Hand-over note, visit to the glasshouse grower

He runs glasshouses and packing sheds with bare soil floors, and his people still clean gutters and change lamps from ladders. He wants a tracked aerial work platform for one person, going straight up. His neighbours asked for the same. I expect about 60 a year, each built to order, at a middle price.

What it must do:
- Carry 130 kg, person and tools, to a floor height of 8 m, on 48 V batteries.
- Reach full height within two and a half minutes.
- Work on floors up to 2 degrees off level, against one person's push of 200 N at the rail (EN 280), with a 1.1 m guardrail. The operator is alone and wants to stop and go up, with nothing to set by hand first.
- Press on the soil with no more than 30 kPa on average, operator included.
- Drive lowered at 1.5 km/h or better, and climb the 20 % ramps between houses.
- Do 40 full lifts and 2 km of driving on one charge, then refill overnight from a 230 V socket.
- If the battery or the controls fail, someone on the ground must be able to bring the basket down.

What it must fit:
- His doorways are 1.9 m wide and 2.4 m high.
- His trailer bed is 2.2 m long and takes 1,100 kg.

It is raised only inside the houses, out of the wind. Between them it drives through wet soil, dust and light rain.

On our side: we are steel fabricators with a small machine shop. We can't bore a frame once it is welded, and our lathe takes no bar longer than about a metre.

## Design

**What the soil, the doorway and the push ask for**

I size the chassis at the trailer limit: 1,100 kg plus 130 kg is 12.1 kN. At 30 kPa that needs 0.40 m² of track. Two tracks 180 mm wide, with end road wheels 1,180 mm apart, give 0.425 m².

The other hard case is the push. With the floor near 8 m the top rail is 9.13 m up, so 200 N tips with 1.8 kN·m, while the mast leans with the floor.

**Going up 7 m from under a 2.4 m lintel**

A scissor pack on a body this long needs five crosses a side, with more than thirty pivots bored in line in welded arms. We can't bore those. A telescoping mast needs only straight lengths, drilled and milled.

The number of stages follows from the doorway. I keep 710 mm of overlap when raised, which puts the guide pads 610 mm apart. Six stages would then be 2,126 mm long and stand about 2,450 mm high with the cap, so they don't pass. Seven stages of about 1,890 mm, six of them moving 1,180 mm each, stand 2,215 mm high over the cap's screws.

**Standing firm with nothing to set**

Outriggers would let the body be narrow, but a lone operator would have to set them, and on soil each needs a large foot. I use the doorway instead and put the track centres 1,470 mm apart. With about 920 kg of machine, the sideways righting moment is 1,050 × 9.81 × 0.735 = 7.6 kN·m on level ground.

Fore and aft is tighter. The drives (68 kg) hang 785 mm behind the centre, so the four batteries (110 kg) lie 530 mm ahead of it and the two nearly cancel. Fully raised on 2 degrees I estimate 4.5 kN·m righting rearward and 3.8 forward, twice the push.

**A mast that must not twist**

The stages are 6061-T6 extrusions, 200 mm wide and 65 mm apart. T rails on each stage reach deep into two boxes of the next. The slots for those rails open the boxes, which then resist twisting poorly, and the basket hangs well ahead of the mast. So stages 1 to 5 get a second web, 3 mm thick and 14 mm ahead of the first, to close a cell between them. It is milled away only where bars, screws, chain pins and pulleys need room.

Acetal pads slide between the stages, and steel shims set their side play. Two braces of 50 × 30 tube, 18 degrees from upright, hold the fixed stage 450 mm below its top.

**One plunger, five pairs of chains**

A winch would need its own brake and a way to release it without power. A plunger comes down when a valve opens. It pushes stage 1, and leaf chains over pulleys make each later stage move as far again.

The basket therefore moves six times as far as the plunger, and its load counts six times. With 48 kg in stage 1, 26.5 kg in each middle stage and 185 kg in the loaded basket, the force is (48 + 14 × 26.5 + 6 × 185) × 9.81 = 15 kN. A 50 mm plunger needs 76 bar for that, or about 80 with the chains' own weight, and the pump gives 120. A 40 mm plunger would need 119 bar before any friction. Taken as a bare 50 mm rod, 2,591 mm between its seats, it buckles at 95 kN, against 26.5 kN at the relief valve's 135 bar. Spherical seats at both ends keep the mast from bending it.

The first chain pair carries about 12 kN, so each of its pulleys does too; their bearings are rated at 49 kN static. The pump's 1.3 l/min lifts the plunger at 11 mm/s, so full height takes 107 s.

The holding valve screws straight into the cylinder's foot, so no hose bears the raised load. A hand valve on the deck, fed by steel pipe through the same flow regulator, lowers the basket without current.

**Tracks and drives**

A 20 % ramp with 10 % rolling drag asks 12.1 × (0.196 + 0.1) = 3.6 kN, or 245 N·m at each sprocket on its 137.5 mm pitch radius. Each side has a 1.5 kW motor giving 9.5 N·m through a 40:1 planetary reducer: 355 N·m rated and 700 peak. The reducer's own bearings carry the sprocket. At 1,500 rpm the machine does 1.9 km/h. A spring brake sits on each motor.

A hand could be drawn in where the track runs onto the sprocket. A 5 mm plate covers both from the side, 8 mm inside the track and forward to the first road wheel. It is screwed to a block on the drive's strut, as the track has to come off past it. The same nip at the idler has no plate yet and needs one.

The road wheels avoid boring after welding. A faced piece of pipe is welded into the track beam, a fixed axle passes through it, and each wheel turns on its own sealed bearing outside. The nuts clamp the inner rings against the pipe's ends. The idler's fork slides in a square tube on the beam, set by a push screw.

**How sixty a year are made**

The chassis is sawn tube and laser-cut plate, S355 where it carries the machine and S235 in the body frame, welded and painted. Panels are 1.5 mm sheet on M6 rivet nuts.

The 24 road and carrier wheels per machine come to 1,440 a year, enough for a sand-casting pattern: ductile iron, drafted both ways from the middle plane, then turned. The mast takes three extrusion sections: fixed stage, moving stages, last stage. Pads are milled from strip, so they can follow each batch of extrusion. The plunger is too long for our lathe, so it is bought as chromed bar, sawn, and tapped at both ends.

Tracks, motors, reducers, power unit, valves, chains, bearings and electrics are bought, all but the control board, which is made to our own layout.

**Power and control lines**

Four 12 V, 100 Ah batteries in series hold 4.8 kWh. They feed a fuse, isolator and contactor, then the two motor controllers and the pump. A cable to the basket would have to follow 7 m of travel, so the basket has a radio transmitter. One fixed harness runs up beside the mast to the ground control box. Its key lets two buttons raise or lower the basket without the radio.

**Putting it together, and getting back in**

The chassis is welded and painted, then the running gear goes on. With the idler drawn back, the track goes on together with the sprocket, and the outer wheels and the sprocket guards follow. Electrics, power unit and cylinder come next. The mast is built on the bench, each stage slid in from the top, then lowered through the deck and bolted. Basket, batteries and panels follow. The step's tread comes last, as it would bar the front panel's way.

The deck is 635 mm up, too high for one stride. A tread of 120 × 60 tube with a rubber mat stands about halfway, at 307 mm, on two arms welded under the floor bearers. From the deck it is some 310 mm more into the basket.

In service, batteries lift out through two deck hatches, a road wheel comes off with one nut, and windows in the raised mast reach the chain pins. Only the two on the fixed stage are reached from its open top. That work needs a prop to carry the raised stages, still to be worked out.

**Check against the brief**

- Payload 130 kg: not yet shown. Pad friction at full height may take the pressure to about 118 of 120 bar, and the five slack-chain catches named below add 1 bar for each kilogram that one weighs. Over 2 kg apiece they would pass 120, so this must be tested with them fitted. If it does pass 120, the pump must give more pressure or the plunger be thicker.
- Floor height 8 m: 947.5 + 6 × 1,180 = 8,028 mm at the plunger's stop, 28 mm over on paper, but not shown under load: each millimetre that all the chains stretch takes 15 mm off at the basket. The stretch must be calculated from the maker's figures, then measured. If it takes more than those 28 mm, the basket must sit higher on the last stage. With the basket 50 mm lower on the last stage it would miss by 22 mm. The top limit sensor answers 5 to 23 mm before the stop, which is up to 140 mm at the basket, so the control board runs the pump on for 3 s, enough for 33 mm.
- 48 V: met.
- Time to full height: 107 s of 150, met.
- 200 N push on 2 degrees: met by estimate, to be tested.
- Nothing to set by hand: met.
- Guardrail: 1,101 mm for 1,100, met. The tray's walls are folded up 103 mm, so that the toe board stands 100.5 mm above the floor; walls of 100 would leave 97.5.
- Ground pressure: about 24 kPa of 30, met.
- Speed: 1.9 km/h for 1.5, met.
- 20 % ramp: met on torque; grip to be tested.
- One charge: 40 lifts at 1.2 kW take 1.4 kWh and 2 km about 1.1 kWh, of 4.8. Met on paper. The 12 A charger returns those 52 Ah in under 5 hours, plus the slow end of the charge, so overnight is enough.
- Lowering from the ground: met, by hand valve or key and buttons, as long as no slack-chain catch has gripped. How to free one on a flat battery is still to be worked out.
- Doorway: 1,669 of 1,900 mm over the axle ends and 2,215 of 2,400 mm high, met for the machine. A driver in the basket has 1.45 m under the lintel. The grower has yet to agree that he follows on foot instead, as even a crouching driver could be caught between lintel and rail. Two star knobs hold the transmitter, so that he takes it off by hand; screws would need a key.
- Trailer: about 2,090 of 2,200 mm long with the step, met. The pieces add up to about 920 kg, under 1,100; to be weighed.
- Wet soil, dust and rain: to be tested. Rain could drive straight in through the air slots in the end panels, so each panel has a hood over them, open below. Dust can still enter there, and water round the mast, so the sealing of the electrics must be settled first.
- Price: not costed. Bought parts and our own hours must be added up before release.

The weak spots, each with what follows from it:
- A sideways push of 200 N turns the raised basket by about 5 degrees and moves the rail some 230 mm. With a slope and an off-centre load, expect nearly twice the turn. This stays open: the grower hasn't said yet whether his people can work like that, and if not, the stages need a stiffer section.
- A wind of 12.5 m/s would use up nearly all the stability, so it stays down outdoors.
- The deck's edge stands 30 mm from the moving stages behind only a soft mat lip. Screens round the mast must be added, their height to be worked out from a hand's reach; the screen in front must fold down by itself as the basket comes down on it.
- Single stages have no slack-chain switches; only falling cylinder pressure stops the lowering. The hand valve lacks even that, so each chain-driven stage needs a catch that grips on a slack chain, to be worked out and drop-tested.

**A machine that may still drop or pinch**

The slack-chain catches, the prop, the screens round the mast and the plates at the idlers are not in the model that follows yet. All of them hold up its release, the catches first.

design.py (build123d, millimetres) builds the pieces and their assembly, and ends with product, the parts list, where each made piece names the folder of its shop programs. Its other words: bodies: what moves as one, the first standing still; joins: how the copies of a body hold; joints: a tree, each at 0 in the pose drawn; stops: copies that meet at the end of a range; couples: gears, screws, belts and cables; rolls: how it runs on the floor; cables: drawn only; order: each copy with the way it comes from, and how far; show: about six seconds of the product at work; along: threaded on before the wire is fixed; carries: the load of its use; yearly: how many are made in a year; spec: the ratings, loads, sizes and flows of such a product; drives: what moves each axis; tools: tool points with their payload. Part 1 of 5:

FILE: design.py
"""Tracked single-mast work platform: 8 m floor height, 130 kg, 48 V. The basket end is the front (+x)."""

from math import acos, atan2, cos, hypot, pi, radians, sin, tan

from build123d import *


X, Y, Z = Vector(1, 0, 0), Vector(0, 1, 0), Vector(0, 0, 1)
SIDES = (-1, 1)  # right, left
CLEAR = {3: 3.4, 4: 4.5, 5: 5.5, 6: 6.6, 8: 9, 10: 11, 12: 13.5, 16: 17.5}  # clearance holes
CLINCH = {4: (5.4, 7.9, 2), 5: (6.4, 8.7, 2)}  # clinch nuts: hole, body, height
RIVET_D, RIVET_L, RIVET_THREAD_L = 9, 15, 9  # rivet nuts M6 in the thin tubes
VENT_D, BAR_VENT_D = 5, 3  # vents in closed tubes
LEAD = 0.5  # lead-in chamfers

# Rubber track, 180 x 72 x 57
TRACK_Y, TRACK_W, TRACK_LINKS = 735, 180, 57
CARCASS_T, TREAD_T, CORD_DEPTH = 16, 12, 7.5
TREAD_W, TREAD_SKEW = 26, 36
GUIDE_IN, GUIDE_OUT, GUIDE_H, GUIDE_L = 14, 38, 22, 30
TOOTH_HOLE_L, TOOTH_HOLE_W = 40, 26

# Road wheels and carrier rollers: a pair of wheels on a fixed axle, each with its own sealed bearing
WHEEL_D, WHEEL_W, WHEEL_RIM_T, WHEEL_HUB_D, WHEEL_HUB_L = 160, 36, 10, 68, 30
SPOKES, SPOKE_W, SPOKE_T, CAST_DRAFT, CAST_R = 4, 22, 12, 2, 4
WHEEL_PITCH, WHEEL_COUNT, WHEEL_X0 = 295, 5, -512
WHEEL_XS = [WHEEL_X0 + k * WHEEL_PITCH for k in range(WHEEL_COUNT)]
TRACK_DENT = 0.5  # the loaded wheels press so far into the rubber
WHEEL_Z = CARCASS_T + TREAD_T + WHEEL_D / 2 - TRACK_DENT
B3205, B6205, B5004 = (25, 52, 20.6), (25, 52, 15), (20, 42, 30)  # bore, outside, width
RING_LAND = 8  # an inner ring's outside over its bore
HOUSING_D, HOUSING_T, HOUSING_L, WHEEL_BORE, WHEEL_SHOULDER, SHIM_T = 33.7, 4, 98, 46, 3, 2
CIRCLIP, CIRCLIP_GROOVE = (55, 45.6, 2, 10), 2.15  # DIN 472 for a bore of 52: outside, inside, thickness, gap
CIRCLIP_Z = WHEEL_SHOULDER + B3205[2] - WHEEL_HUB_L / 2 + 0.05
AXLE_COLLAR_D, AXLE_SLIP_D, WHEEL_AXLE_D, AXLE_THREAD, AXLE_END_L, AXLE_THREAD_L = 31, 24.95, 24.98, 16, 29, 26
AXLE_WASHER, BEARING_PRESS, RING_GRIP = (17, 40, 6), 0.02, 0.01  # DIN 7349; seats are M7, the wheel axles g6, the idler axles k5
WHEEL_AXLE_STEP = HOUSING_L / 2 + B3205[2] + SHIM_T - 1  # short of the washers, so that the nuts clamp the inner rings

# Sprocket and drive
SPROCKET_X, SPROCKET_Z, SPROCKET_ROOT, SPROCKET_TIP, SPROCKET_T, TEETH = -785, 283, 130, 146, 20, 12
TOOTH_ROOT_W, TOOTH_TIP_W = 30, 16
HUB_D, HUB_L, HUB_FLANGE_D, HUB_FLANGE_T, HUB_PCD, HUB_SCREWS = 70, 76, 124, 15, 100, 6
SHAFT_D, SHAFT_L, SHAFT_COLLAR_L, KEY, KEY_SEAT, KEYWAY_TOP = 40, 75, 17, (12, 8, 63), 5, 23.3  # DIN 6885
END_WASHER_D, END_WASHER_T = 56, 6
DRIVE_Y, DRIVE_PLATE_T, DRIVE_PLATE_R, DRIVE_PLATE_TOP = 660, 12, 105, 320
REDUCER_D, REDUCER_L, REDUCER_FLANGE_T, REDUCER_PILOT, REDUCER_PCD = 160, 195, 14, 130, 165  # square flange
MOTOR_W, MOTOR_L, MOTOR_FLANGE_T, MOTOR_PILOT, MOTOR_PCD, MOTOR_SHAFT = 130, 200, 14, 110, 145, (22, 50)  # 130 frame
BRAKE_D, BRAKE_L, RATIO, MOTOR_KEY, MOTOR_KEY_SEAT = 120, 55, 40, (6, 6, 40), 3.5
HUB_Y = DRIVE_Y + SHAFT_COLLAR_L
HUB_SEAT = TRACK_Y - SPROCKET_T / 2 - HUB_Y

# Idler and its tensioner
IDLER_X, IDLER_Z, IDLER_D, IDLER_W, IDLER_RIM_T, IDLER_HUB_D, IDLER_HUB_L = 846, 243, 210, 24, 15, 76, 64
FORK_T, FORK_H, FORK_NOSE, FORK_SLOT = 10, 60, 30, 25.4
IDLER_AXLE_STEP = IDLER_HUB_L / 2 + SHIM_T + FORK_T - 2
SEAT_L = B6205[2] + 0.15  # deeper than the bearing, so that the axle's nuts can't load the balls
FORK_BACK_X, FORK_BACK, FORK_BACK_FOOT = 719, (100, 78, 12), (56, 16)  # its narrow foot passes the scraper
TENSION_TUBE, TENSION_X = (60, 60, 4), (290, 630)
SLIDE_TUBE, SLIDE_X0, SLIDE_PLUG_T = (50, 50, 4), 340, 10
LUG_T, LUG_W, PULL_Z, PULL_LUG_XS, LUG_TOP = 16, 40, 283, (596, 666), 303
PUSH_SCREW_L, PULL_SCREW_L = 100, 100  # they set the idler from 35 back, where the track lifts over it, to 14 forward
SCRAPER, SCRAPER_AT, SCRAPER_ANGLE = (110, 35, 6), (718, 176), 27

# Undercarriage
BEAM, BEAM_X, BEAM_TOP = (60, 100, 4), (-610, 714), 195
BEAM_MITRE = 30  # the tail leans, and leaves the track's guide lugs 30 of room
BEAM_TAIL = BEAM[1] / 2 * tan(radians(BEAM_MITRE))
CROSS, CROSS_XS = (100, 50, 3), (-560, -240, 520)
FRONT_CROSS = (60, 100, 3)  # on edge, as it takes the thrust of the braces
CARRIER_X, CARRIER_POST, STRUT = -18, (80, 60, 4), (60, 60, 4)
CAP_T, WELD_LAND = 3, 3
GUARD_T, GUARD_GAP, GUARD_XS, GUARD_STEP_Z, GUARD_BLOCK, GUARD_SCREW = 5, 8, (-600, -540), 200, (40, 40, 47), 12  # sprocket guard; it passes behind and over the first outer wheel
GUARD_Y = TRACK_Y + CAP_T + GUARD_BLOCK[2]

# Body
BODY_L, BODY_W, BODY_Z0, BODY_Z1, PANEL_T = 1910, 1260, 245, 630, 1.5
TUBE, TUBE_T, BEARER_T, SEAM_POST_W = 40, 2, 3, 60  # inner frame
FRAME_X, FRAME_Y = BODY_L / 2 - PANEL_T, BODY_W / 2 - PANEL_T
RAIL_X, RAIL_Y, LOW_Z, HIGH_Z = FRAME_X - TUBE / 2, FRAME_Y - TUBE / 2, BODY_Z0 + TUBE / 2, BODY_Z1 - TUBE / 2
FLOOR_Z, POST_TOP = BODY_Z0 + TUBE, BODY_Z1 - TUBE
BAY = 2 * RAIL_X / 3
CROSS_RAIL_XS = [-RAIL_X + k * BAY for k in range(4)]
SEAM_X, SEAM_GAP, MID_POST_X, LOW_RAIL_X0, BEARER_Y, DECK_BEARER_Y = -342, 1, 288, -680, 70, 250
SEAM_SCREW, SEAM_SCREW_Z, MID_SCREW_Z, CORNER_SCREW_ZS = 17, 466, 444, (415, 575)
REAR_TOP_XS = [SEAM_X - SEAM_SCREW - 191 * k for k in range(4)]
FRONT_TOP_XS = [SEAM_X + SEAM_SCREW + 184 * k for k in range(2)] + [43 + 150 * k for k in range(6)]
REAR_LOW_XS, FRONT_LOW_XS = [-470, SEAM_X - SEAM_SCREW], [SEAM_X + SEAM_SCREW, MID_POST_X, 700]
REAR_PANEL_SCREWS = [(x, HIGH_Z) for x in REAR_TOP_XS] + [(x, LOW_Z) for x in REAR_LOW_XS] + [(-RAIL_X, CORNER_SCREW_ZS[0]), (SEAM_X - SEAM_SCREW, SEAM_SCREW_Z)]
FRONT_PANEL_SCREWS = ([(x, HIGH_Z) for x in FRONT_TOP_XS] + [(x, LOW_Z) for x in FRONT_LOW_XS] + [(RAIL_X, z) for z in CORNER_SCREW_ZS]
                      + [(SEAM_X + SEAM_SCREW, SEAM_SCREW_Z), (MID_POST_X, MID_SCREW_Z)])
END_SCREW_YS = (-400, 0, 400)
END_PANEL_SCREWS = [(y, z) for y in END_SCREW_YS for z in (LOW_Z, HIGH_Z)] + [(s * RAIL_Y, z) for s in SIDES for z in CORNER_SCREW_ZS]
LOUVRE, LOUVRE_PITCH, LOUVRE_COUNT, SOCKET_Y, SOCKET_Z = (160, 8), 20, 6, 300, 480  # front panel
HOOD = (190, 140, 30)  # over the air slots
STEP, STEP_L, STEP_X, STEP_ARM, STEP_SCREW = (120, 60, 3), 350, 1045, (345, 50, 15), 35  # the tread leaves room for a toe before the panel
STEP_ARM_X = STEP_X + (STEP[0] - STEP_ARM[0]) / 2
DECK_T, MAT_T, MAT_HOLE_D = 3, 2, 13
DECK_Z = BODY_Z1 + DECK_T + MAT_T
DECK_W, HATCH_Y = 2 * DECK_BEARER_Y - SEAM_GAP, DECK_BEARER_Y + SEAM_GAP / 2  # a fixed strip round the mast, and a hatch each side
DECK_SCREW_YS, HATCH_SCREW_YS, PAN_SCREW_YS = (-190, 190), (310, 560), (-560, -190, 190, 560)
DECK_SCREWS, HATCH_SCREWS = ([(x, y) for x in CROSS_RAIL_XS for y in ys] for ys in (DECK_SCREW_YS, HATCH_SCREW_YS))
MAT_GAP, FINGER_GAP = 6, 30  # only the mat's soft lip comes near the moving stages; the deck's edge stands back
DECK_STUB_XS = (-150, 60, 490, 700)  # they carry the deck's free edges, either side of the lowering valve and of the pump's hoses
FLOOR_T, FLOOR_X, FLOOR_Y, FLOOR_GAP = 1.5, (-560, 930), 605, 1
PAN_W, PAN_STEP_X = 1200, -905  # belly pan under the drives
PAN_SCREWS = [(x, y, z) for x, z in ((-RAIL_X, BODY_Z0), (CROSS_XS[0], BEAM_TOP)) for y in PAN_SCREW_YS]

# Batteries and electrics
BATTERY, BATTERY_PITCH, BATTERY_POST = (305, 168, 210), 170, (115, 16, 14)
BATTERY_X, BATTERY_Y = 530, 429  # two under each hatch; they balance the drives, so that the machine stands as firmly rearward as forward
BATTERY_TRAY, BATTERY_TRAY_L, BATTERY_STOP, BATTERY_ROD_L, CLAMP_BAR, CLAMP_STRIP = (314, 30, 2), 410, (60, 30), 230, (30, 400, 4), (3, 0.5)  # strip: thickness, squeeze
BATTERY_ROD_X, BATTERY_Z = BATTERY_PITCH + BATTERY_STOP[1] / 2, FLOOR_Z + FLOOR_T + BATTERY_TRAY[2]
CLAMP_Z = BATTERY_Z + BATTERY[2] + CLAMP_STRIP[0] - CLAMP_STRIP[1]
UNIT_FOOT_T, UNIT_EAR, UNIT_EAR_L = 3, 18, 26
CONTROLLER, CONTROLLER_AT = (190, 130, 60), [(-120, s * 480) for s in SIDES]
CONTACTOR, CONTACTOR_AT = (60, 70, 80), (225, 400)
RESISTOR, RESISTOR_AT, RESISTOR_STUDS = (60, 30, 22), (225, 310), [(-20, 0), (20, 0)]
FUSE, FUSE_AT = (100, 40, 35), (825, 330)
FUSE_BLOCK, FUSE_BLOCK_AT, FUSE_BLOCK_STUDS = (70, 90, 35), (90, 400), [(22, 0), (-22, 30), (-22, 0), (-22, -30)]
BRANCH_FUSE, BRANCH_FUSE_AT, BRANCH_FUSE_STUDS = (50, 25, 22), [(825, 440), (225, 500)], [(-15, 0), (15, 0)]
EARTH_AT, EARTH_STUD, EARTH_LUG = (880, -230), (6, 16), (6.4, 12, 1)
BUS_BAR, BUS_BAR_AT = (150, 35, 25), (150, -340)
CONVERTER, CONVERTER_AT = (90, 75, 35), (90, 530)
CHARGER, CHARGER_AT = (240, 140, 80), (755, 0)
JUNCTION, JUNCTION_AT = (160, 80, 55), (-120, 330)
TILT_SENSOR, TILT_SENSOR_AT = (50, 45, 25), (420, 0)
FLOOR_UNITS = [*((CONTROLLER, p) for p in CONTROLLER_AT), (CONTACTOR, CONTACTOR_AT), (RESISTOR, RESISTOR_AT), (FUSE, FUSE_AT), (FUSE_BLOCK, FUSE_BLOCK_AT), (BUS_BAR, BUS_BAR_AT),
               (CONVERTER, CONVERTER_AT), (CHARGER, CHARGER_AT), (JUNCTION, JUNCTION_AT), (TILT_SENSOR, TILT_SENSOR_AT), *((BRANCH_FUSE, p) for p in BRANCH_FUSE_AT)]
UNIT_SCREWS = [(x + s * (size[0] / 2 + UNIT_EAR), y) for size, (x, y) in FLOOR_UNITS for s in SIDES]
STUD, CONTROLLER_STUDS, CONTACTOR_STUDS = (12, 12), [(75, -35), (75, 35)], [(-16, 0), (16, 0)]
FUSE_STUDS, BUS_BAR_STUDS = [(-32, 0), (32, 0)], [(30 * k, 0) for k in range(-2, 3)]
SOCKET_L, SOCKET_D, PHASE_SOCKET_D = 12, 14, 28  # keyed sockets; each is given by its foot and the way that it faces
CONTROLLER_SOCKETS = {"hall": ((-95, -42, 40), -X), "brake": ((-95, 42, 40), -X), "phases": ((-95, 0, 42), -X), "bus": ((95, 0, 30), X)}
CONVERTER_SOCKETS = {"in": ((35, 0, CONVERTER[2]), Z), "out": ((-35, 0, CONVERTER[2]), Z)}
CHARGER_SOCKETS = {"mains": ((80, -70, 40), -Y), "out": ((20, 70, 40), Y)}
CONTACTOR_SOCKETS, TILT_SOCKETS = {"coil": ((0, -35, 55), -Y)}, {"out": ((0, 22.5, 12), Y)}
JUNCTION_SOCKETS = {name: ((30 * (k // 2 - 2), 20 * SIDES[k % 2], JUNCTION[2]), Z)
                    for k, name in enumerate(("valve", "pressure", "harness", "right", "stowed", "left", "pump", "converter", "tilt", "contactor"))}
DEVICE_D, DEVICE_HOLE = 22, 22.3  # IEC 60947-5-1 panel holes

# Power unit, its cover, and the lowering valve
PUMP_X, PUMP_Z, PUMP_PLATE, PUMP_SCREW = 553, 648, (90, 180, 8), (32, 75)
PUMP_OPENING = (340, 905, 95)
COVER_X, COVER_W, COVER_H, COVER_R, COVER_T = (310, 940), 230, 115, 50, 1.5
COVER_END_XS, TONGUE, TONGUE_PLAY = (COVER_X[0], COVER_X[1] - COVER_T), (150, 4.2), 0.5  # tongues locate the cover in the deck
VALVE_AT, VALVE, VALVE_SCREW, VALVE_PORT, VALVE_HANDLE_Z, HANDLE_L = (-82, -200), (50, 48, 62), 17, 13, 838, 95
VALVE_SEAT_Z, POPPET, VALVE_LIFT = 25, (14, 8), 4

# Mast
STAGES, STAGE_PITCH, STAGE_D, STAGE_W, STAGE_L, STROKE = 7, 65, 62, 200, 1890, 1180
MAST_X, SEAT_T, BUFFER = -201, 12, (30, 10)
SEAT_Z = FLOOR_Z + SEAT_T
STAGE_Z = SEAT_Z + BUFFER[1]
MAST_TOP = STAGE_Z + STAGE_L
STAGE_XS = [MAST_X + k * STAGE_PITCH for k in range(STAGES)]
WEB_X, WEB_T, BASE_WEB_T, CAVITY, INNER_WALL, OUTER_WALL, FRONT_WALL, STAGE_R = 34, 7, 8, 66, 4, 5, 6, 3  # section
LIP_T, LIP_GAP = 11, 11
RAIL_NECK, RAIL_HEAD, RAIL_HEAD_X = 6, (21, 17), 30  # the head lies so far into the next stage, which makes the section 116 deep
CHANNEL_W = STAGE_W / 2 - OUTER_WALL - CAVITY - INNER_WALL
GUIDE_Y = CAVITY + INNER_WALL + CHANNEL_W / 2
WEB_REAR, WEB_FRONT = WEB_X - WEB_T / 2, WEB_X + WEB_T / 2
PAD_L, PAD_PLAY, PAD_FIT = 100, 0.15, 0.05  # the pads are milled to each batch of extrusion
PAD_SHIM, PAD_FLOAT = (18, 1.5), 1  # shims from 0.5 to 2.5 set the side play, and take up the rails' spacing and wear
PAD_SCREW_X, PAD_SCREW_Z, TOP_PAD_HOLE, FOOT_PAD_HOLE, PAD_ACCESS = (LIP_T + RAIL_HEAD_X) / 2, 34, 10.2, 6.1, 11
SEAT_X, SEAT_W, FOOT_PLATE, GUSSET, GUSSET_Y = (-300, 320), 300, (263, 12), (80, 200, 10), 80
FOOT_BOLT_Y, FOOT_BOLT_ZS, STRIP, STRIP_Z, STRIP_SCREW_ZS = 50, [375 + 53 * k for k in range(4)], (25, 15), (355, 594), (568, 584)
HARNESS_AT, HARNESS_NOTCH, PORT_HOLE, PORT_PASS = (-165, 118), 12, 30, 25
HARNESS_CLIP, HARNESS_CLIP_AT = (10, 12, 3), (-183, 570)  # bore, width, thickness; its screw
MAST_CAP, MAST_CAP_T, MAST_CAP_Z = (460, 210, 47), 2, 2212
CAP_BRACKET, CAP_BRACKET_R, CAP_BOLT_Y, CAP_BOLT_ZS, CAP_SCREW_XS = (200, 115, 120, 5), 8, 45, (2110, 2150), (36, 166)
SWITCH, SWITCH_X, SWITCH_SCREWS = (80, 26, 16), -183, (8, 22)

# Leaf chains BL544, their pulleys and anchors
CHAIN_H, CHAIN_PITCH, CHAIN_LINKS = 15, 15.875, 103
CHAIN_PIN, PIN_HEAD, PIN_GROOVE_AT, E_CLIP = (5.96, 27), (9, 2), 24.3, (5, 11, 0.7, 4.1)  # DIN 6799: groove, outside, thickness, mouth
PULLEY_TREAD, PULLEY_D, PULLEY_W, PULLEY_FLANGE, PULLEY_PLAY = 72, 88, 30, 3, 0.2
CHAIN_R = (PULLEY_TREAD + CHAIN_H) / 2
INNER_LANE, OUTER_LANE = 17, 49
LANE = {k: OUTER_LANE if k % 2 else INNER_LANE for k in range(1, STAGES)}  # where the pulleys of stage k run
PULLEY_Z, PULLEY_DROP, CHAIN_GAP, WINDOW_R = 2128, 48, 2, 6  # the web bridges each chain so closely that it can't climb a flange
PULLEY_AXLE_D, PULLEY_AXLE_L, PULLEY_AXLE_HOLE = 19.98, 139, 20.1
KEEPER, KEEPER_RISE, KEEPER_GROOVE, KEEPER_Y = (5.3, 20, 1.5), 17, (15, 13.5), {OUTER_LANE: 0, INNER_LANE: 53}  # a washer on the web dips into the axle's groove
TOP_BAR_W, FOOT_BAR_W, BAR_H, BAR_L, BAR_SCREW_DROP, TOP_BAR_Z, ANCHOR_HOLE = 28, 38, 50, 126, 12, 1932, 12.5
FOOT_BAR_Z, BASE_BAR_Z = TOP_BAR_Z - BAR_H - STROKE, TOP_BAR_Z + 4 * CHAIN_PITCH  # the first chains are four links shorter
ANCHOR_WINDOW, ANCHOR_WINDOW_RISE = (128, 62), 3  # over each bar, for the pins and a spanner; the raised mast lays them all open
CELL_T, CELL_R, CELL_SCREW_ROOM = 3, 8, 16  # a second web closes a cell, so that the raised mast doesn't twist; the corners of its cut-outs, and their reach past a screw
CELL_FRONT = STAGE_D + WEB_REAR - FOOT_BAR_W  # the next stage's foot bar clears it by the gap between two stages
CELL_FLOOR = CELL_FRONT - CELL_T - 3  # the cut-outs go past the cell's fillets
ANCHOR_X = STAGE_PITCH - CHAIN_R - WEB_T / 2
ANCHOR_HEAD, ANCHOR_FLATS, ANCHOR_SHANK, ANCHOR_THREAD_L, ANCHOR_PIN_Z, ANCHOR_PIN_HOLE = (24, 30), 16, 100, 93, 22, 6
TOP_ANCHOR_SHANK, ANCHOR_RELIEF = 30, (9.6, 4)
JAM_NUT_H, ANCHOR_SLOT = 6, (5.2, 5.1, 16)  # each slot takes two plates of 2.44, ISO 4347
CHAIN_RUN = 2 * (PULLEY_Z - BAR_H / 2 - ANCHOR_PIN_Z) - TOP_BAR_Z - FOOT_BAR_Z + pi * CHAIN_R
ANCHOR_RISE = CHAIN_RUN - CHAIN_LINKS * CHAIN_PITCH  # the foot anchors stand so far over their bars; their nuts even out each pair and take up its stretch
BASE_ANCHOR, BASE_ANCHOR_BACK, BASE_ANCHOR_ZS = (60, 110, 25), 20, (2012, 2062)

# Plunger cylinder
CYLINDER_X, PLUNGER_D, PLUNGER_L, BARREL_D, BARREL_T, BARREL_L = MAST_X + 51, 50, 1290, 70, 6, 1230
BARREL_BORE = BARREL_D - 2 * BARREL_T
BALL_WASHER, CONE_SEAT, BALL_SEAT_H = (17, 30, 22), (19, 26, 6.2), 9  # DIN 6319 C and D for M16 at each end, so that the mast can't bend the cylinder
SHOULDER_SCREW, CUSHION = (16, 25, 18, 24, 11), (17, 30, 5)  # ISO 7379: shoulder, its length, thread's length, head; it squeezes a rubber washer by 1
CYLINDER_Z = SEAT_Z + BALL_SEAT_H
FOOT_D, FOOT_H, FOOT_SPIGOT, PORT_Z, PORT_THREAD, PORT_FACE, OIL_WAY = 78, 60, 8, 42, 14, 36, 10
FOOT_TAP_L, PORT_FLAT, PORT_L, PORT_WAY, GLAND_BORE, GLAND_RELIEF = 21, 24, 18, 8, 50.6, 4
COLLAR_L, COLLAR_CUP, COLLAR_FLATS, COLLAR_GAP, COLLAR_SINK = 40, 8, 54, 3, 14
HEAD_D, HEAD_SOCKET, HEAD_BORE, HEAD_BORE_L, GLAND_THREAD, GLAND_THREAD_L, GLAND_FLANGE = 80, 35, 62, 23, 68, 28, 30
ROD_SEAL, WIPER, O_RING, O_GROOVE = (60, 8.4, 4), (58, 5, 21), (56, 3), (57.2, 3.6, 14)  # grooves: diameter, width, place
GUIDE_STRIP, GUIDE_GAP = (53, 10.1, -16), 3  # the plunger bears only here, so the head may be welded 7 in 1000 out of square
BLEED_PLUG = (8, 8)
COLLAR_Z = CYLINDER_Z + FOOT_H + FOOT_SPIGOT + COLLAR_GAP
PLUNGER_Z = COLLAR_Z + COLLAR_L - COLLAR_CUP
PLUNGER_TOP, GLAND_Z = PLUNGER_Z + PLUNGER_L, COLLAR_Z + COLLAR_L + STROKE
HEAD_Z = CYLINDER_Z + FOOT_H + BARREL_L - HEAD_SOCKET
GLAND_NOSE = HEAD_Z + HEAD_SOCKET + HEAD_BORE_L + GLAND_THREAD_L - GLAND_Z
BLEED_Z = GLAND_Z + 6  # the top of the oil space, under the O-ring
OIL_Z, SHELF_Z = CYLINDER_Z + PORT_Z, PLUNGER_TOP + BALL_SEAT_H
LIFT_PLATE, LIFT_SHELF, LIFT_RIB, LIFT_RIB_Y, LIFT_BOLT_Y, LIFT_BOLT_ZS = (124, 160, 12), (58, 64, 12), (52, 110, 8), 20, 47, (1723, 1833)
LIFT_PLATE_X, LIFT_PLATE_Z = STAGE_XS[1] + WEB_REAR - LIFT_PLATE[2], SHELF_Z - 10
HOLDING_STEM, HOLDING_BLOCK, NIPPLE, COIL, PRESSURE_SENSOR = 40, (60, 72, 56), (14, 18), (36, 55, 16), (22, 45, 20)  # coil, sensor: diameter, length, y
HOLDING_PORTS = {"pump": ((-100, -22, -14), -X), "tank": ((-100, -22, 14), -X), "hand": ((-55, -22, 28), Z), "return": ((-85, -22, 28), Z)}

# Braces
BRACE, BRACE_Y, BRACE_ANGLE, BRACE_PIN, BRACE_FOOT_Z, BRACE_TOP, BRACE_TAIL = (50, 30, 3), 130, 18, (-184, 1745), 350, 1784, 30
BRACE_SLEEVE = (21, 4)  # keeps the bolt from crushing the tube
BRACE_CAP_T, BRACE_SLOT, SLIDE_NUT = 6, 8, (32, 40, 15)  # the jack screws take up the play in these slots before the bolts are tightened
BRACE_SPAN = (BRACE_PIN[1] - BRACE_FOOT_Z) / cos(radians(BRACE_ANGLE))
BRACE_FOOT_X = BRACE_PIN[0] + BRACE_SPAN * sin(radians(BRACE_ANGLE))
BRACE_TOP_X = BRACE_PIN[0] - (BRACE_TOP - BRACE_PIN[1]) * tan(radians(BRACE_ANGLE))
YOKE, YOKE_BOLT, EAR_X, EAR_H, EAR_T, BRACE_LUG_W, BRACE_LUG_T = (240, 90, 12), (50, 25), (-228, -158), 110, 10, 80, 15
JACK_X, JACK_BLOCK, JACK_THREAD_L, JACK_STEM_D, JACK_L, JACK_TAP_L, TOMMY_D, TOMMY_DROP, TOMMY_TAIL = -188, (36, 42, 15), 50, 16, 140, 20, 8, 14, 12

# Ground control box and its board
BOX, BOX_Z, BOX_T, LID_LIP = (200, 290, 95), 1115, 2, 22
BOX_SCREWS = [(s * 22, BOX_Z + t * 120) for s in SIDES for t in SIDES]
LID_SCREW_Y, LID_SCREW_X = 60, 8
GASKET = (10, 3)  # squeezed to 2 on the box's rim
KEY_AT, BUTTONS_AT = (-45, 1145), [(-45, 1210), (-45, 1080)]
SIDE_OUT, SIDE_ZS = 55, {name: 1225 - 55 * k for k, name in enumerate(("stop", "radio", "sounder", "top limit", "harness"))}  # on the far side
HARNESS_SOCKET_L = 24
BOARD, BOARD_R, BOARD_Z, BOARD_HOLES, STANDOFF_L, STANDOFF_HOLE = (150, 110, 1.6), 3, 1150, (70, 50), 10, 4.2
BOARD_PLUGS = {"harness": (-40, -42), "top limit": (5, -44), "sounder": (25, -44), "down": (45, -44), "radio": (-48, 44), "stop": (-15, 44), "key": (20, 44), "up": (45, 44)}

# Basket
TRAY, TRAY_X0, TRAY_Z, TRAY_T = (610, 650, 103), 255, 945, 2.5
BASKET_FLOOR = TRAY_Z + TRAY_T
POST_D, BAR_D, RAIL_T, RAIL_BEND, POST_XS, POST_Y = 30, 25, 2, 45, (280, 818), 302
TOP_RAIL_Z, TOP_RAIL_X, SIDE_RAIL_Z, REAR_RAIL_ZS, COPE_BLUNT = 2034, 880, 1492, (1525, 1910), 5
PLUG_COLLAR, PLUG_L = 4, 22
SLEEVE_D, SLEEVE_L, SLEEVE_SEAT, ENTRY_RISE = 38, 114, 34.5, 30  # long, and bushed at both ends, so that the bar can't cock and wedge
BUSH_BORE, BUSH_L, BUSH_FLANGE, BUSH_PRESS = 30.6, 12, 3, 0.08
SLEEVE_Z = SIDE_RAIL_Z + BAR_D / 2 + BUSH_FLANGE + SLEEVE_L / 2
ENTRY_Z = SIDE_RAIL_Z + BAR_D / 2 + ENTRY_RISE
ENTRY_LIFT = TOP_RAIL_Z - POST_D / 2 - BUSH_FLANGE - SLEEVE_Z - SLEEVE_L / 2
CARRIER_PLATE, CARRIER_PLATE_Z, CARRIER_BOLT_ZS = (126, 270, 12), 885, (900, 1135)
ARM, ARM_Y, ARM_END = (50, 30, 4), 33, 800
TRAY_BEARER, TRAY_BEARER_XS, TRAY_BEARER_END, TRAY_SCREW_Y = (30, 30, 2), (310, 770), 280, 250
TAB, TAB_SCREW_Y, TAB_SCREW_Z, RAIL_BLOCK_H, RAIL_BLOCK_BOLT_Y, REMOTE_Y = (100, 52, 5), 35, 1865, 30, 15, 215
LAST_WEB = STAGE_XS[-1] + WEB_FRONT
TAB_X = POST_XS[0] - TAB[2] / 2


# ---------------------------------------------------------------- features

def at(x, y, z, up=Z, along=None):
    """A place whose z axis points along up."""
    up = Vector(up)
    return Plane((x, y, z), x_dir=along or (Y if abs(up.X) > 0.99 else X), z_dir=up).location


def upright(x, y, z, t=0):
    """The place of a plate of thickness t that stands in the side view, with its middle plane at y."""
    return at(x, y + t / 2, z, -Y)


def bolt_circle(diameter, count, start=45):
    return [(diameter / 2 * cos(radians(start + 360 * k / count)), diameter / 2 * sin(radians(start + 360 * k / count))) for k in range(count)]


def block(xs, ys, zs, mode=Mode.ADD):
    with Locations((min(xs), min(ys), min(zs))):
        Box(abs(xs[1] - xs[0]), abs(ys[1] - ys[0]), abs(zs[1] - zs[0]), align=Align.MIN, mode=mode)


def bosses(d, spots, way, length, mode=Mode.ADD):
    with Locations(*[at(*p, way) for p in spots]):
        Cylinder(d / 2, length, align=(Align.CENTER, Align.CENTER, Align.MIN), mode=mode)


def holes(d, spots, way, depth):
    bosses(d, spots, way, depth, Mode.SUBTRACT)


def round_holes(d, spots):
    with Locations(*spots):
        Circle(d / 2, mode=Mode.SUBTRACT)


def patch(xs, ys, mode=Mode.ADD, radius=0):
    with Locations((sum(xs) / 2, sum(ys) / 2)):
        size = abs(xs[1] - xs[0]), abs(ys[1] - ys[0])
        RectangleRounded(*size, radius, mode=mode) if radius else Rectangle(*size, mode=mode)


def outline(points, plane=Plane.XY):
    with BuildSketch(plane) as sketch:
        with BuildLine():
            Polyline(*points, close=True)
        make_face()
    return sketch.sketch


def turn(points, mode=Mode.ADD):
    """Revolves a half section of (radius, z) points about z."""
    revolve(outline(points, Plane.XZ), Axis.Z, mode=mode)


def both_ends(points):
    """A half section that is the same either side of z = 0, from its upper half."""
    return points + [(r, -z) for r, z in reversed(points)]


def hollow_section(size, plane=Plane.XY):
    """Cold-formed hollow section to EN 10219."""
    w, h, wall = size
    with BuildSketch(plane) as sketch:
        RectangleRounded(w, h, 2 * wall)
        RectangleRounded(w - 2 * wall, h - 2 * wall, wall, mode=Mode.SUBTRACT)
    return sketch.sketch


def ring(outer, inner, plane=Plane.XY):
    with BuildSketch(plane) as sketch:
        Circle(outer / 2)
        Circle(inner / 2, mode=Mode.SUBTRACT)
    return sketch.sketch


def folded(points, t, radius, plane):
    """The section of a folded sheet, from the corners of its middle line and the inside radius."""
    with BuildSketch(plane) as sketch:
        with BuildLine():
            FilletPolyline(*points, radius=radius + t / 2)
        trace(line_width=t)
    return sketch.sketch


def open_box(length, width, height, t):
    """A sheet tray on z = 0 with four walls folded up, and relieved corners."""
    for span, run, plane in ((length, width, Plane.XZ), (width, length, Plane.YZ)):
        wall = (span - t) / 2
        extrude(folded([(-wall, height), (-wall, t / 2), (wall, t / 2), (wall, height)], t, t, plane), run / 2 - 2 * t, both=True)


def vent(x, y, z, way):
    holes(VENT_D, [(x, y, z)], way, 6)


# ---------------------------------------------------------------- standard parts

CAP_HEAD = {3: (5.5, 2.5), 4: (7, 3), 5: (8.5, 4), 6: (10, 5), 8: (13, 6), 10: (16, 8), 12: (18, 10)}  # head, key
BUTTON_HEAD = {4: (7.6, 2.2, 2.5), 5: (9.5, 2.75, 3), 6: (10.5, 3.3, 4), 8: (14, 4.4, 5)}  # head, height, key
HEXAGON = {6: (10, 4, 5.2, 7), 8: (13, 5.3, 6.8, 9.2), 10: (16, 6.4, 8.4, 11.4), 12: (18, 7.5, 10.8, 14.4), 16: (24, 10, 14.8, 19.6)}  # flats; head, nut, lock nut


def hexagon(flats, z):
    with BuildSketch(Plane.XY.offset(z)) as sketch:
        RegularPolygon(flats / 2, 6, major_radius=False)
    return sketch.sketch


def make_cap_screw(d, length):
    head, key = CAP_HEAD[d]
    with BuildPart() as p:
        turn([(0, -length), (d / 2, -length), (d / 2, 0), (head / 2, 0), (head / 2, d), (0, d)])
        extrude(hexagon(key, d), -d / 2, mode=Mode.SUBTRACT)
    return p.part


def make_button_screw(d, length):
    head, height, key = BUTTON_HEAD[d]
    with BuildPart() as p:
        turn([(0, -length), (d / 2, -length), (d / 2, 0), (head / 2, 0), (head / 2, height / 4), (key * 0.65, height), (0, height)])
        extrude(hexagon(key, height), -height / 2, mode=Mode.SUBTRACT)
    return p.part


def make_shoulder_screw():
    d, length, thread_l, head, height = SHOULDER_SCREW
    with BuildPart() as p:
        turn([(0, -length - thread_l), (6, -length - thread_l), (6, -length), (d / 2 - 0.02, -length), (d / 2 - 0.02, 0), (head / 2, 0), (head / 2, height), (0, height)])
        extrude(hexagon(8, height), -6, mode=Mode.SUBTRACT)
    return p.part


def make_bolt(d, length):
    with BuildPart() as p:
        extrude(hexagon(HEXAGON[d][0], 0), HEXAGON[d][1])
        bosses(d, [(0, 0, 0)], -Z, length)
    return p.part


def make_nut(d, height=None, lock=False):
    flats, _, plain, locking = HEXAGON[d]
    with BuildPart() as p:
        extrude(hexagon(flats, 0), height or plain)
        if lock:
            bosses(flats * 0.9, [(0, 0, 0)], Z, locking)
        Hole(d / 2)
    return p.part


def make_clinch_nut(d):
    shank, body, height = CLINCH[d]
    with BuildPart() as p:
        turn([(d / 2, -0.9), (shank / 2, -0.9), (shank / 2, 0), (body / 2, 0), (body / 2, height), (d / 2, height)])
    return p.part


def make_rivet_nut():  # its sunk rim, and the bulge that setting raises behind the wall, are not drawn
    plain = RIVET_THREAD_L - RIVET_L
    with BuildPart() as p:
        turn([(3.2, 0), (RIVET_D / 2, 0), (RIVET_D / 2, -RIVET_L), (3, -RIVET_L), (3, plain), (3.2, plain)])
    return p.part


def make_washer(bore, outside, t):
    with BuildPart() as p:
        extrude(ring(outside, bore), t)
    return p.part


def make_rod(d, length, way=Z):
    with BuildPart() as p:
        bosses(d, [(0, 0, 0)], way, length)
    return p.part


def make_inner_ring(size):
    return make_washer(size[0], size[0] + RING_LAND + 0.6, size[2])


def make_outer_ring(size):
    return make_washer(size[0] + RING_LAND + 1.1, size[1], size[2])


def make_circlip():  # without its lugs
    outside, inside, t, gap = CIRCLIP
    with BuildPart() as p:
        extrude(ring(outside, inside), t)
        block((0, outside), (-gap / 2, gap / 2), (0, t), Mode.SUBTRACT)
    return p.part


def make_cone_seat():
    bore, mouth, height = CONE_SEAT
    with BuildPart() as p:
        turn([(bore / 2, 0), (BALL_WASHER[1] / 2, 0), (BALL_WASHER[1] / 2, height), (mouth / 2, height), (bore / 2, height - (mouth - bore) / 2 * tan(radians(30)))])
    return p.part


def make_ball_washer():
    """As it lies in a cone seat that stands on z = 0."""
    bore, outside, radius = BALL_WASHER
    centre = CONE_SEAT[2] - CONE_SEAT[1] / 2 * tan(radians(30)) + radius / cos(radians(30))
    with BuildPart() as p:
        extrude(ring(outside, bore), BALL_SEAT_H)
        with Locations((0, 0, centre)):
            Sphere(radius, mode=Mode.INTERSECT)
    return p.part


# ---------------------------------------------------------------- running gear

TRACK_WHEELS = [(SPROCKET_X, SPROCKET_Z, SPROCKET_ROOT), *((x, WHEEL_Z + TRACK_DENT, WHEEL_D / 2) for x in (WHEEL_XS[0], WHEEL_XS[-1])), (IDLER_X, IDLER_Z, IDLER_D / 2)]
TRACK_NORMALS = [atan2(b[1] - a[1], b[0] - a[0]) - acos((a[2] - b[2]) / hypot(b[0] - a[0], b[1] - a[1])) for a, b in zip(TRACK_WHEELS, TRACK_WHEELS[1:] + TRACK_WHEELS[:1])]
CARRIER_Z = SPROCKET_Z + (SPROCKET_ROOT - WHEEL_D / 2 - (CARRIER_X - SPROCKET_X) * cos(TRACK_NORMALS[3])) / sin(TRACK_NORMALS[3])  # it touches the top run
ROLLERS = [(x, s * TRACK_Y, z) for s in SIDES for x, z in [*((x, WHEEL_Z) for x in WHEEL_XS), (CARRIER_X, CARRIER_Z)]]
KEY_WAY = Vector(cos(TRACK_NORMALS[3]), 0, sin(TRACK_NORMALS[3]))  # a tooth stands in the hole where the top run leaves


def track_line(depth):
    """The loop round sprocket, end wheels and idler, so far out from the running face."""
    spot = lambda wheel, a: (wheel[0] + (wheel[2] + depth) * cos(a), wheel[1] + (wheel[2] + depth) * sin(a))
    with BuildLine() as line:
        for k, wheel in enumerate(TRACK_WHEELS):
            on, off = TRACK_NORMALS[k - 1], TRACK_NORMALS[k]
            ThreePointArc(spot(wheel, on), spot(wheel, on + (off - on) % radians(360) / 2), spot(wheel, off))
            Line(spot(wheel, off), spot(TRACK_WHEELS[(k + 1) % 4], off))
    return line.edges()


def track_links(shift):
    """A place on the running face at each link: x along the track, z outward."""
    edges = track_line(CORD_DEPTH)
    pitch, places = sum(e.length for e in edges) / TRACK_LINKS, []
    for k in range(TRACK_LINKS):
        run = (k + shift) * pitch
        for edge in edges:
            if run <= edge.length:
                break
            run -= edge.length
        way = edge % (run / edge.length)
        out = way.cross(Z)
        places.append(Plane(edge @ (run / edge.length) - out * CORD_DEPTH, x_dir=way, z_dir=out).location)
    return places


def make_track():
    half, inner = TRACK_W / 2, TOOTH_HOLE_W / 2 + 2
    with BuildPart() as link:
        for s in SIDES:
            lug = [(-TREAD_W / 2, s * inner), (TREAD_W / 2, s * inner), (TREAD_W / 2 + TREAD_SKEW, s * (half - 1)), (TREAD_SKEW - TREAD_W / 2, s * (half - 1))]
            extrude(outline([(x - TREAD_SKEW / 2, y) for x, y in lug], Plane.XY.offset(CARCASS_T / 2)), CARCASS_T / 2 + TREAD_T, dir=Z)
            with BuildSketch(Plane.XY.offset(2)):
                patch((-GUIDE_L / 2, GUIDE_L / 2), (s * GUIDE_IN, s * GUIDE_OUT))
            extrude(amount=-GUIDE_H - 2, taper=14)
    with BuildPart() as p:
        with BuildSketch():
            make_face(track_line(CARCASS_T))
            make_face(track_line(0), mode=Mode.SUBTRACT)
        extrude(amount=half, both=True)
        with Locations(*track_links(0)):
            Box(TOOTH_HOLE_L, TOOTH_HOLE_W, 3 * CARCASS_T, mode=Mode.SUBTRACT)
        with Locations(*track_links(0.5)):
            add(link.part)
    return p.part


def spoked_wheel(rim_d, rim_w, rim_t, hub_d, hub_l):
    """A casting that is drafted both ways from z = 0: rim, hub and a web with windows."""
    lean = tan(radians(CAST_DRAFT))
    rim, hub = rim_d / 2 - rim_t, hub_d / 2
    with BuildPart() as p:
        with BuildSketch(Plane.XZ) as section:
            Polygon(*both_ends([(0, hub_l / 2), (hub - lean * hub_l / 2, hub_l / 2), (hub, SPOKE_T / 2), (rim, SPOKE_T / 2), (rim + lean * rim_w / 2, rim_w / 2), (rim_d / 2, rim_w / 2)])[::-1], align=None)
            fillet([v for v in section.vertices() if abs(abs(v.Y) - SPOKE_T / 2) < 0.01], CAST_R - 1)
        revolve(axis=Axis.Z)
        with BuildSketch() as windows:
            Circle(rim - CAST_R)
            Circle(hub + CAST_R, mode=Mode.SUBTRACT)
            with PolarLocations(0, SPOKES // 2, angular_range=180):
                Rectangle(rim_d, SPOKE_W, mode=Mode.SUBTRACT)
            fillet(windows.vertices(), CAST_R + 1)
        for window in windows.faces():
            for s in SIDES:
                extrude(window, SPOKE_T / 2 + 1, dir=Z * s, taper=-CAST_DRAFT, mode=Mode.SUBTRACT)
    return p.part


def make_road_wheel():
    """The bearing goes in from +z against a shoulder, and a circlip keeps it."""
    seat, end = (B3205[1] - BEARING_PRESS) / 2, WHEEL_HUB_L / 2
    with BuildPart() as p:
        add(spoked_wheel(WHEEL_D, WHEEL_W, WHEEL_RIM_T, WHEEL_HUB_D, WHEEL_HUB_L))
        turn([(0, end), (seat + LEAD, end), (seat, end - LEAD), (seat, WHEEL_SHOULDER - end), (WHEEL_BORE / 2, WHEEL_SHOULDER - end), (WHEEL_BORE / 2, -end), (0, -end)], Mode.SUBTRACT)
        holes(CIRCLIP[0], [(0, 0, CIRCLIP_Z)], Z, CIRCLIP_GROOVE)
    return p.part


def make_idler():
    seat, end = (B6205[1] - BEARING_PRESS) / 2, IDLER_HUB_L / 2
    with BuildPart() as p:
        add(spoked_wheel(IDLER_D, IDLER_W, IDLER_RIM_T, IDLER_HUB_D, IDLER_HUB_L))
        turn(both_ends([(0, end), (seat + LEAD, end), (seat, end - LEAD), (seat, end - SEAT_L), (WHEEL_BORE / 2, end - SEAT_L)]), Mode.SUBTRACT)
    return p.part


def make_axle_housing():
    with BuildPart() as p:
        extrude(ring(HOUSING_D, HOUSING_D - 2 * HOUSING_T), HOUSING_L / 2, both=True)
    return p.part


def axle_end(d, step):
    """Half section of an M16 end, and the shoulder of the seat behind it."""
    thread, end = AXLE_THREAD / 2, step + AXLE_END_L
    return [(0, end), (thread - 1.5, end), (thread, end - 1.5), (thread, step), (d / 2 - LEAD, step), (d / 2, step - LEAD)]


def make_wheel_axle():
    with BuildPart() as p:
        turn(both_ends(axle_end(WHEEL_AXLE_D, WHEEL_AXLE_STEP)))
    return p.part


def make_idler_axle():
    """A collar between the two bearings; beyond each a slip seat for the fork."""
    seat, end = (B6205[0] + RING_GRIP) / 2, IDLER_HUB_L / 2
    with BuildPart() as p:
        turn(both_ends(axle_end(AXLE_SLIP_D, IDLER_AXLE_STEP) + [(AXLE_SLIP_D / 2, end), (seat, end - LEAD), (seat, end - B6205[2]), (AXLE_COLLAR_D / 2, end - B6205[2])]))
    return p.part


def make_sprocket():
    flank = SPROCKET_ROOT - 4
    with BuildPart() as p:
        with BuildSketch() as sketch:
            Circle(SPROCKET_ROOT)
            with PolarLocations(0, TEETH):
                Polygon((flank, -TOOTH_ROOT_W / 2), (SPROCKET_TIP, -TOOTH_TIP_W / 2), (SPROCKET_TIP, TOOTH_TIP_W / 2), (flank, TOOTH_ROOT_W / 2), align=None)
            fillet([v for v in sketch.vertices() if hypot(v.X, v.Y) > flank], 4)
            round_holes(HUB_D + 0.3, [(0, 0)])
            round_holes(CLEAR[10], bolt_circle(HUB_PCD, HUB_SCREWS, 30))
        extrude(amount=SPROCKET_T)
    return p.part


def make_sprocket_hub():
    bore, r, flange, back = SHAFT_D / 2, HUB_D / 2, HUB_FLANGE_D / 2, HUB_SEAT - HUB_FLANGE_T
    with BuildPart() as p:
        turn([(bore + 1, 0), (r - 1, 0), (r, 1), (r, back), (flange, back), (flange, HUB_SEAT), (r, HUB_SEAT), (r, HUB_L - 1), (r - 1, HUB_L), (bore + 1, HUB_L), (bore, HUB_L - 1), (bore, 1)])
        block((0, KEYWAY_TOP), (-KEY[0] / 2, KEY[0] / 2), (0, HUB_L), Mode.SUBTRACT)
        holes(10, [(x, y, HUB_SEAT) for x, y in bolt_circle(HUB_PCD, HUB_SCREWS, 30)], -Z, HUB_FLANGE_T)
    return p.part


def make_end_washer():
    return make_washer(CLEAR[16], END_WASHER_D, END_WASHER_T)


def make_key(size):
    with BuildPart() as p:
        with BuildSketch(Plane.YZ):
            SlotOverall(size[2], size[0], rotation=90)
        extrude(amount=size[1])
    return p.part


def make_reducer_case():
    neck = REDUCER_L - 45
    with BuildPart() as p:
        turn([(0, 5), (REDUCER_PILOT / 2, 5), (REDUCER_PILOT / 2, 0), (REDUCER_D / 2 - 10, 0), (REDUCER_D / 2 - 10, -30), (REDUCER_D / 2, -40), (REDUCER_D / 2, -neck), (0, -neck)])
        with BuildSketch():
            RectangleRounded(REDUCER_D, REDUCER_D, 16)
        extrude(amount=-REDUCER_FLANGE_T)
        with BuildSketch(Plane.XY.offset(-neck)):
            RectangleRounded(MOTOR_W + 6, MOTOR_W + 6, 10)
        extrude(amount=neck - REDUCER_L)
        turn([(0, 5), (27.6, 5), (27.6, -45), (62.1, -45), (62.1, -135), (20.1, -135), (20.1, 5 - REDUCER_L), (MOTOR_PILOT / 2 + 0.03, 5 - REDUCER_L),
              (MOTOR_PILOT / 2 + 0.03, -REDUCER_L), (0, -REDUCER_L)], Mode.SUBTRACT)
        holes(12, [(x, y, 0) for x, y in bolt_circle(REDUCER_PCD, 4)], -Z, REDUCER_FLANGE_T)
        holes(8, [(x, y, -REDUCER_L) for x, y in bolt_circle(MOTOR_PCD, 4)], Z, 20)
    return p.part


def make_reducer_output():
    end = SHAFT_COLLAR_L + SHAFT_L
    with BuildPart() as p:
        turn([(0, end), (SHAFT_D / 2 - 1, end), (SHAFT_D / 2, end - 1), (SHAFT_D / 2, SHAFT_COLLAR_L), (27.5, SHAFT_COLLAR_L), (27.5, -45.1), (62, -45.1), (62, -95), (0, -95)])
        with Locations((SHAFT_D / 2 - KEY_SEAT, 0, end - SHAFT_L / 2)):
            add(make_key(KEY), mode=Mode.SUBTRACT)
        holes(16, [(0, 0, end)], -Z, 36)
    return p.part


MOTOR_KEY_X, MOTOR_KEY_Z = MOTOR_SHAFT[0] / 2 - MOTOR_KEY_SEAT, MOTOR_SHAFT[1] - 2 - MOTOR_KEY[2] / 2


def make_reducer_input():
    with BuildPart() as p:
        turn([(0, -95.2), (62, -95.2), (62, -134.9), (20, -134.9), (20, 8 - REDUCER_L), (0, 8 - REDUCER_L)])
        holes(MOTOR_SHAFT[0], [(0, 0, -REDUCER_L)], Z, MOTOR_SHAFT[1] + 2)
        block((0, MOTOR_KEY_X + MOTOR_KEY[1] + 0.3), (-MOTOR_KEY[0] / 2, MOTOR_KEY[0] / 2), (-REDUCER_L, MOTOR_SHAFT[1] - REDUCER_L), Mode.SUBTRACT)
    return p.part


def make_motor_stator():
    r = MOTOR_W / 2 - 4
    with BuildPart() as p:
        with BuildSketch():
            RectangleRounded(MOTOR_W, MOTOR_W, 10)
            round_holes(CLEAR[8], bolt_circle(MOTOR_PCD, 4))
        extrude(amount=-MOTOR_FLANGE_T)
        turn([(0, 4), (MOTOR_PILOT / 2, 4), (MOTOR_PILOT / 2, 0), (r, -1), (r, -MOTOR_L), (0, -MOTOR_L)])
        block((r - 10, r + 28), (-28, 28), (20 - MOTOR_L, 100 - MOTOR_L))  # plugs for the phases and the Hall sensors
        turn([(0, 4), (12.6, 4), (12.6, -40), (40.5, -40), (40.5, -160), (12.6, -160), (12.6, -MOTOR_L), (0, -MOTOR_L)], Mode.SUBTRACT)
    return p.part


def make_motor_rotor():
    tail = -MOTOR_L - 20
    with BuildPart() as p:
        turn([(0, MOTOR_SHAFT[1]), (MOTOR_SHAFT[0] / 2, MOTOR_SHAFT[1]), (MOTOR_SHAFT[0] / 2, 4), (12.5, 4), (12.5, -40.2), (40, -40.2), (40, -159.8), (12.5, -159.8), (12.5, tail), (0, tail)])
        with Locations((MOTOR_KEY_X, 0, MOTOR_KEY_Z)):
            add(make_key(MOTOR_KEY), mode=Mode.SUBTRACT)
    return p.part


def make_brake_body():
    with BuildPart() as p:
        turn([(46, 0), (BRAKE_D / 2, 0), (BRAKE_D / 2, 4 - BRAKE_L), (BRAKE_D / 2 - 4, -BRAKE_L), (0, -BRAKE_L), (0, -22), (20, -22), (20, -10.4), (46, -10.4)])
    return p.part


def make_brake_disc():
    with BuildPart() as p:
        turn([(12.5, -0.2), (45, -0.2), (45, -10.2), (19, -10.2), (19, -20), (12.5, -20)])
    return p.part

# ---------------------------------------------------------------- undercarriage

TAIL_WAY = -Vector(cos(radians(BEAM_MITRE)), 0, sin(radians(BEAM_MITRE)))


def make_track_beam():
    with BuildPart() as p:
        extrude(hollow_section(BEAM, Plane.YZ), BEAM_X[1] - BEAM_X[0])
        split(bisect_by=Plane((BEAM_TAIL, 0, 0), z_dir=TAIL_WAY), keep=Keep.BOTTOM)
        with BuildSketch(Plane.XZ):
            with Locations(*[(x - BEAM_X[0], WHEEL_Z - BEAM_TOP + BEAM[1] / 2 - HOUSING_D / 2) for x in WHEEL_XS]):
                SlotCenterToCenter(HOUSING_D, HOUSING_D, rotation=90)
        extrude(amount=BEAM[0], both=True, mode=Mode.SUBTRACT)
        vent(WHEEL_XS[0] + WHEEL_PITCH / 2 - BEAM_X[0], 0, -BEAM[1] / 2, Z)
    return p.part


def make_carrier_post():
    height = CARRIER_Z - BEAM_TOP
    with BuildPart() as p:
        extrude(hollow_section(CARRIER_POST), height - 2)
        holes(HOUSING_D, [(0, -CARRIER_POST[1], height)], Y, 2 * CARRIER_POST[1])
        vent(0, CARRIER_POST[1] / 2, 20, -Y)
    return p.part


def make_cross_member():
    with BuildPart() as p:
        extrude(hollow_section(CROSS, Plane.XZ), TRACK_Y, both=True)
        holes(RIVET_D, [(0, y, -CROSS[1] / 2) for y in PAN_SCREW_YS], Z, CROSS[2])
    return p.part


def make_front_cross_member():
    with BuildPart() as p:
        extrude(hollow_section(FRONT_CROSS, Plane.XZ), TRACK_Y - TENSION_TUBE[0] / 2, both=True)
        vent(0, 0, -FRONT_CROSS[1] / 2, Z)
    return p.part


def make_drive_strut():
    with BuildPart() as p:
        extrude(hollow_section(STRUT), TRACK_Y - DRIVE_Y - DRIVE_PLATE_T)
        vent(STRUT[0] / 2, 0, 30, -X)
    return p.part


def end_cap(size, t=CAP_T, thread=0):
    with BuildPart() as p:
        with BuildSketch():
            RectangleRounded(size[0] - 2 * WELD_LAND, size[1] - 2 * WELD_LAND, 2 * size[2] - WELD_LAND)
        extrude(amount=t)
        if thread:
            Hole(thread / 2)
    return p.part


def make_beam_cap():
    return end_cap(BEAM)


def make_tail_cap():
    return end_cap((BEAM[0], round(BEAM[1] / cos(radians(BEAM_MITRE))), BEAM[2]))


def make_cross_cap():
    return end_cap(CROSS)


def make_strut_cap():
    return end_cap(STRUT)


GUARD_SPOTS = [(CROSS_XS[0] - 10, BODY_Z0 + STRUT[1] / 2 + t * GUARD_SCREW) for t in SIDES]


def make_guard_block():
    with BuildPart() as p:
        add(plate(GUARD_BLOCK, 3))
        holes(8, [(0, t * GUARD_SCREW, GUARD_BLOCK[2]) for t in SIDES], -Z, 20)
    return p.part


def make_sprocket_guard():
    """It fills the rear of the track's loop, as seen from the side."""
    with BuildPart() as p:
        with BuildSketch():
            make_face(track_line(-GUARD_GAP))
            patch((GUARD_XS[1], 1000), (0, 500), Mode.SUBTRACT)
            patch((GUARD_XS[0], 1000), (0, GUARD_STEP_Z), Mode.SUBTRACT)
            round_holes(CLEAR[8], GUARD_SPOTS)
        extrude(amount=GUARD_T / 2, both=True)
    return p.part


def make_tension_plate():
    return end_cap(TENSION_TUBE, LUG_T, 16)


def make_slide_plug():
    return end_cap(SLIDE_TUBE, SLIDE_PLUG_T)


def make_drive_plate():
    back, front = CROSS_XS[0] - CROSS[0] / 2 - SPROCKET_X, CROSS_XS[0] + CROSS[0] / 2 - SPROCKET_X
    low, step, top = BEAM_TOP - SPROCKET_Z, BODY_Z0 - SPROCKET_Z, DRIVE_PLATE_TOP - SPROCKET_Z
    with BuildPart() as p:
        with BuildSketch():
            with BuildLine():
                Polyline((0, -DRIVE_PLATE_R), (back, low), (back, step), (front, step), (front, top), (0, DRIVE_PLATE_R))
                ThreePointArc((0, DRIVE_PLATE_R), (-DRIVE_PLATE_R, 0), (0, -DRIVE_PLATE_R))
            make_face()
            round_holes(REDUCER_PILOT + 0.4, [(0, 0)])
            round_holes(CLEAR[12], bolt_circle(REDUCER_PCD, 4))
        extrude(amount=DRIVE_PLATE_T)
    return p.part


def make_tension_tube():
    with BuildPart() as p:
        extrude(hollow_section(TENSION_TUBE, Plane.YZ), TENSION_X[1] - TENSION_X[0])
    return p.part


def make_slide_tube():
    with BuildPart() as p:
        extrude(hollow_section(SLIDE_TUBE, Plane.YZ), FORK_BACK_X - SLIDE_X0)
        vent(40, 0, -SLIDE_TUBE[1] / 2, Z)
    return p.part


SLIDE_Z = BEAM_TOP + TENSION_TUBE[2] + SLIDE_TUBE[1] / 2


def pull_lug(foot_z, hole):
    with BuildPart() as p:
        with BuildSketch() as sketch:
            patch((-LUG_W / 2, LUG_W / 2), (foot_z - PULL_Z, LUG_TOP - PULL_Z))
            fillet(sketch.vertices().group_by(Axis.Y)[-1], 10)
            round_holes(hole, [(0, 0)])
        extrude(amount=LUG_T)
    return p.part


def make_tube_lug():
    return pull_lug(BEAM_TOP + TENSION_TUBE[1], 12)


def make_slide_lug():
    return pull_lug(SLIDE_Z + SLIDE_TUBE[1] / 2, CLEAR[12])


def plate(size, radius, hole_d=0, spots=()):
    """A rectangular plate about its middle, on z = 0."""
    with BuildPart() as p:
        with BuildSketch():
            RectangleRounded(size[0], size[1], radius)
            if spots:
                round_holes(hole_d, spots)
        extrude(amount=size[2])
    return p.part


def make_fork_back():
    width, height, t = FORK_BACK
    with BuildPart() as p:
        with BuildSketch() as sketch:
            patch((-width / 2, width / 2), (FORK_BACK_FOOT[1] - height / 2, height / 2))
            patch((-FORK_BACK_FOOT[0] / 2, FORK_BACK_FOOT[0] / 2), (-height / 2, 0))
            fillet(sketch.vertices(), 3)
        extrude(amount=t)
    return p.part


def make_fork_arm():
    with BuildPart() as p:
        with BuildSketch() as sketch:
            patch((FORK_BACK_X + FORK_BACK[2] - IDLER_X, FORK_NOSE), (-FORK_H / 2, FORK_H / 2))
            fillet(sketch.vertices().group_by(Axis.X)[-1], 12)
            with Locations((FORK_NOSE, 0)):
                SlotCenterToCenter(2 * FORK_NOSE - FORK_SLOT + AXLE_SLIP_D, FORK_SLOT, mode=Mode.SUBTRACT)
        extrude(amount=FORK_T)
    return p.part


def make_scraper():
    return plate(SCRAPER, 1)


# ---------------------------------------------------------------- body

FRAME_TUBE, BEARER_TUBE, SEAM_TUBE = (TUBE, TUBE, TUBE_T), (TUBE, TUBE, BEARER_T), (SEAM_POST_W, TUBE, TUBE_T)


def side_rail(x0, x1, screw_xs):
    with BuildPart() as p:
        extrude(hollow_section(FRAME_TUBE, Plane.YZ.offset(x0)), x1 - x0)
        holes(RIVET_D, [(x, -TUBE / 2, 0) for x in screw_xs], Y, TUBE_T)
    return p.part


def make_upper_rail():
    return side_rail(-FRAME_X, FRAME_X, REAR_TOP_XS + FRONT_TOP_XS)


def make_lower_rail():
    return side_rail(LOW_RAIL_X0, FRAME_X - TUBE, REAR_LOW_XS + FRONT_LOW_XS)
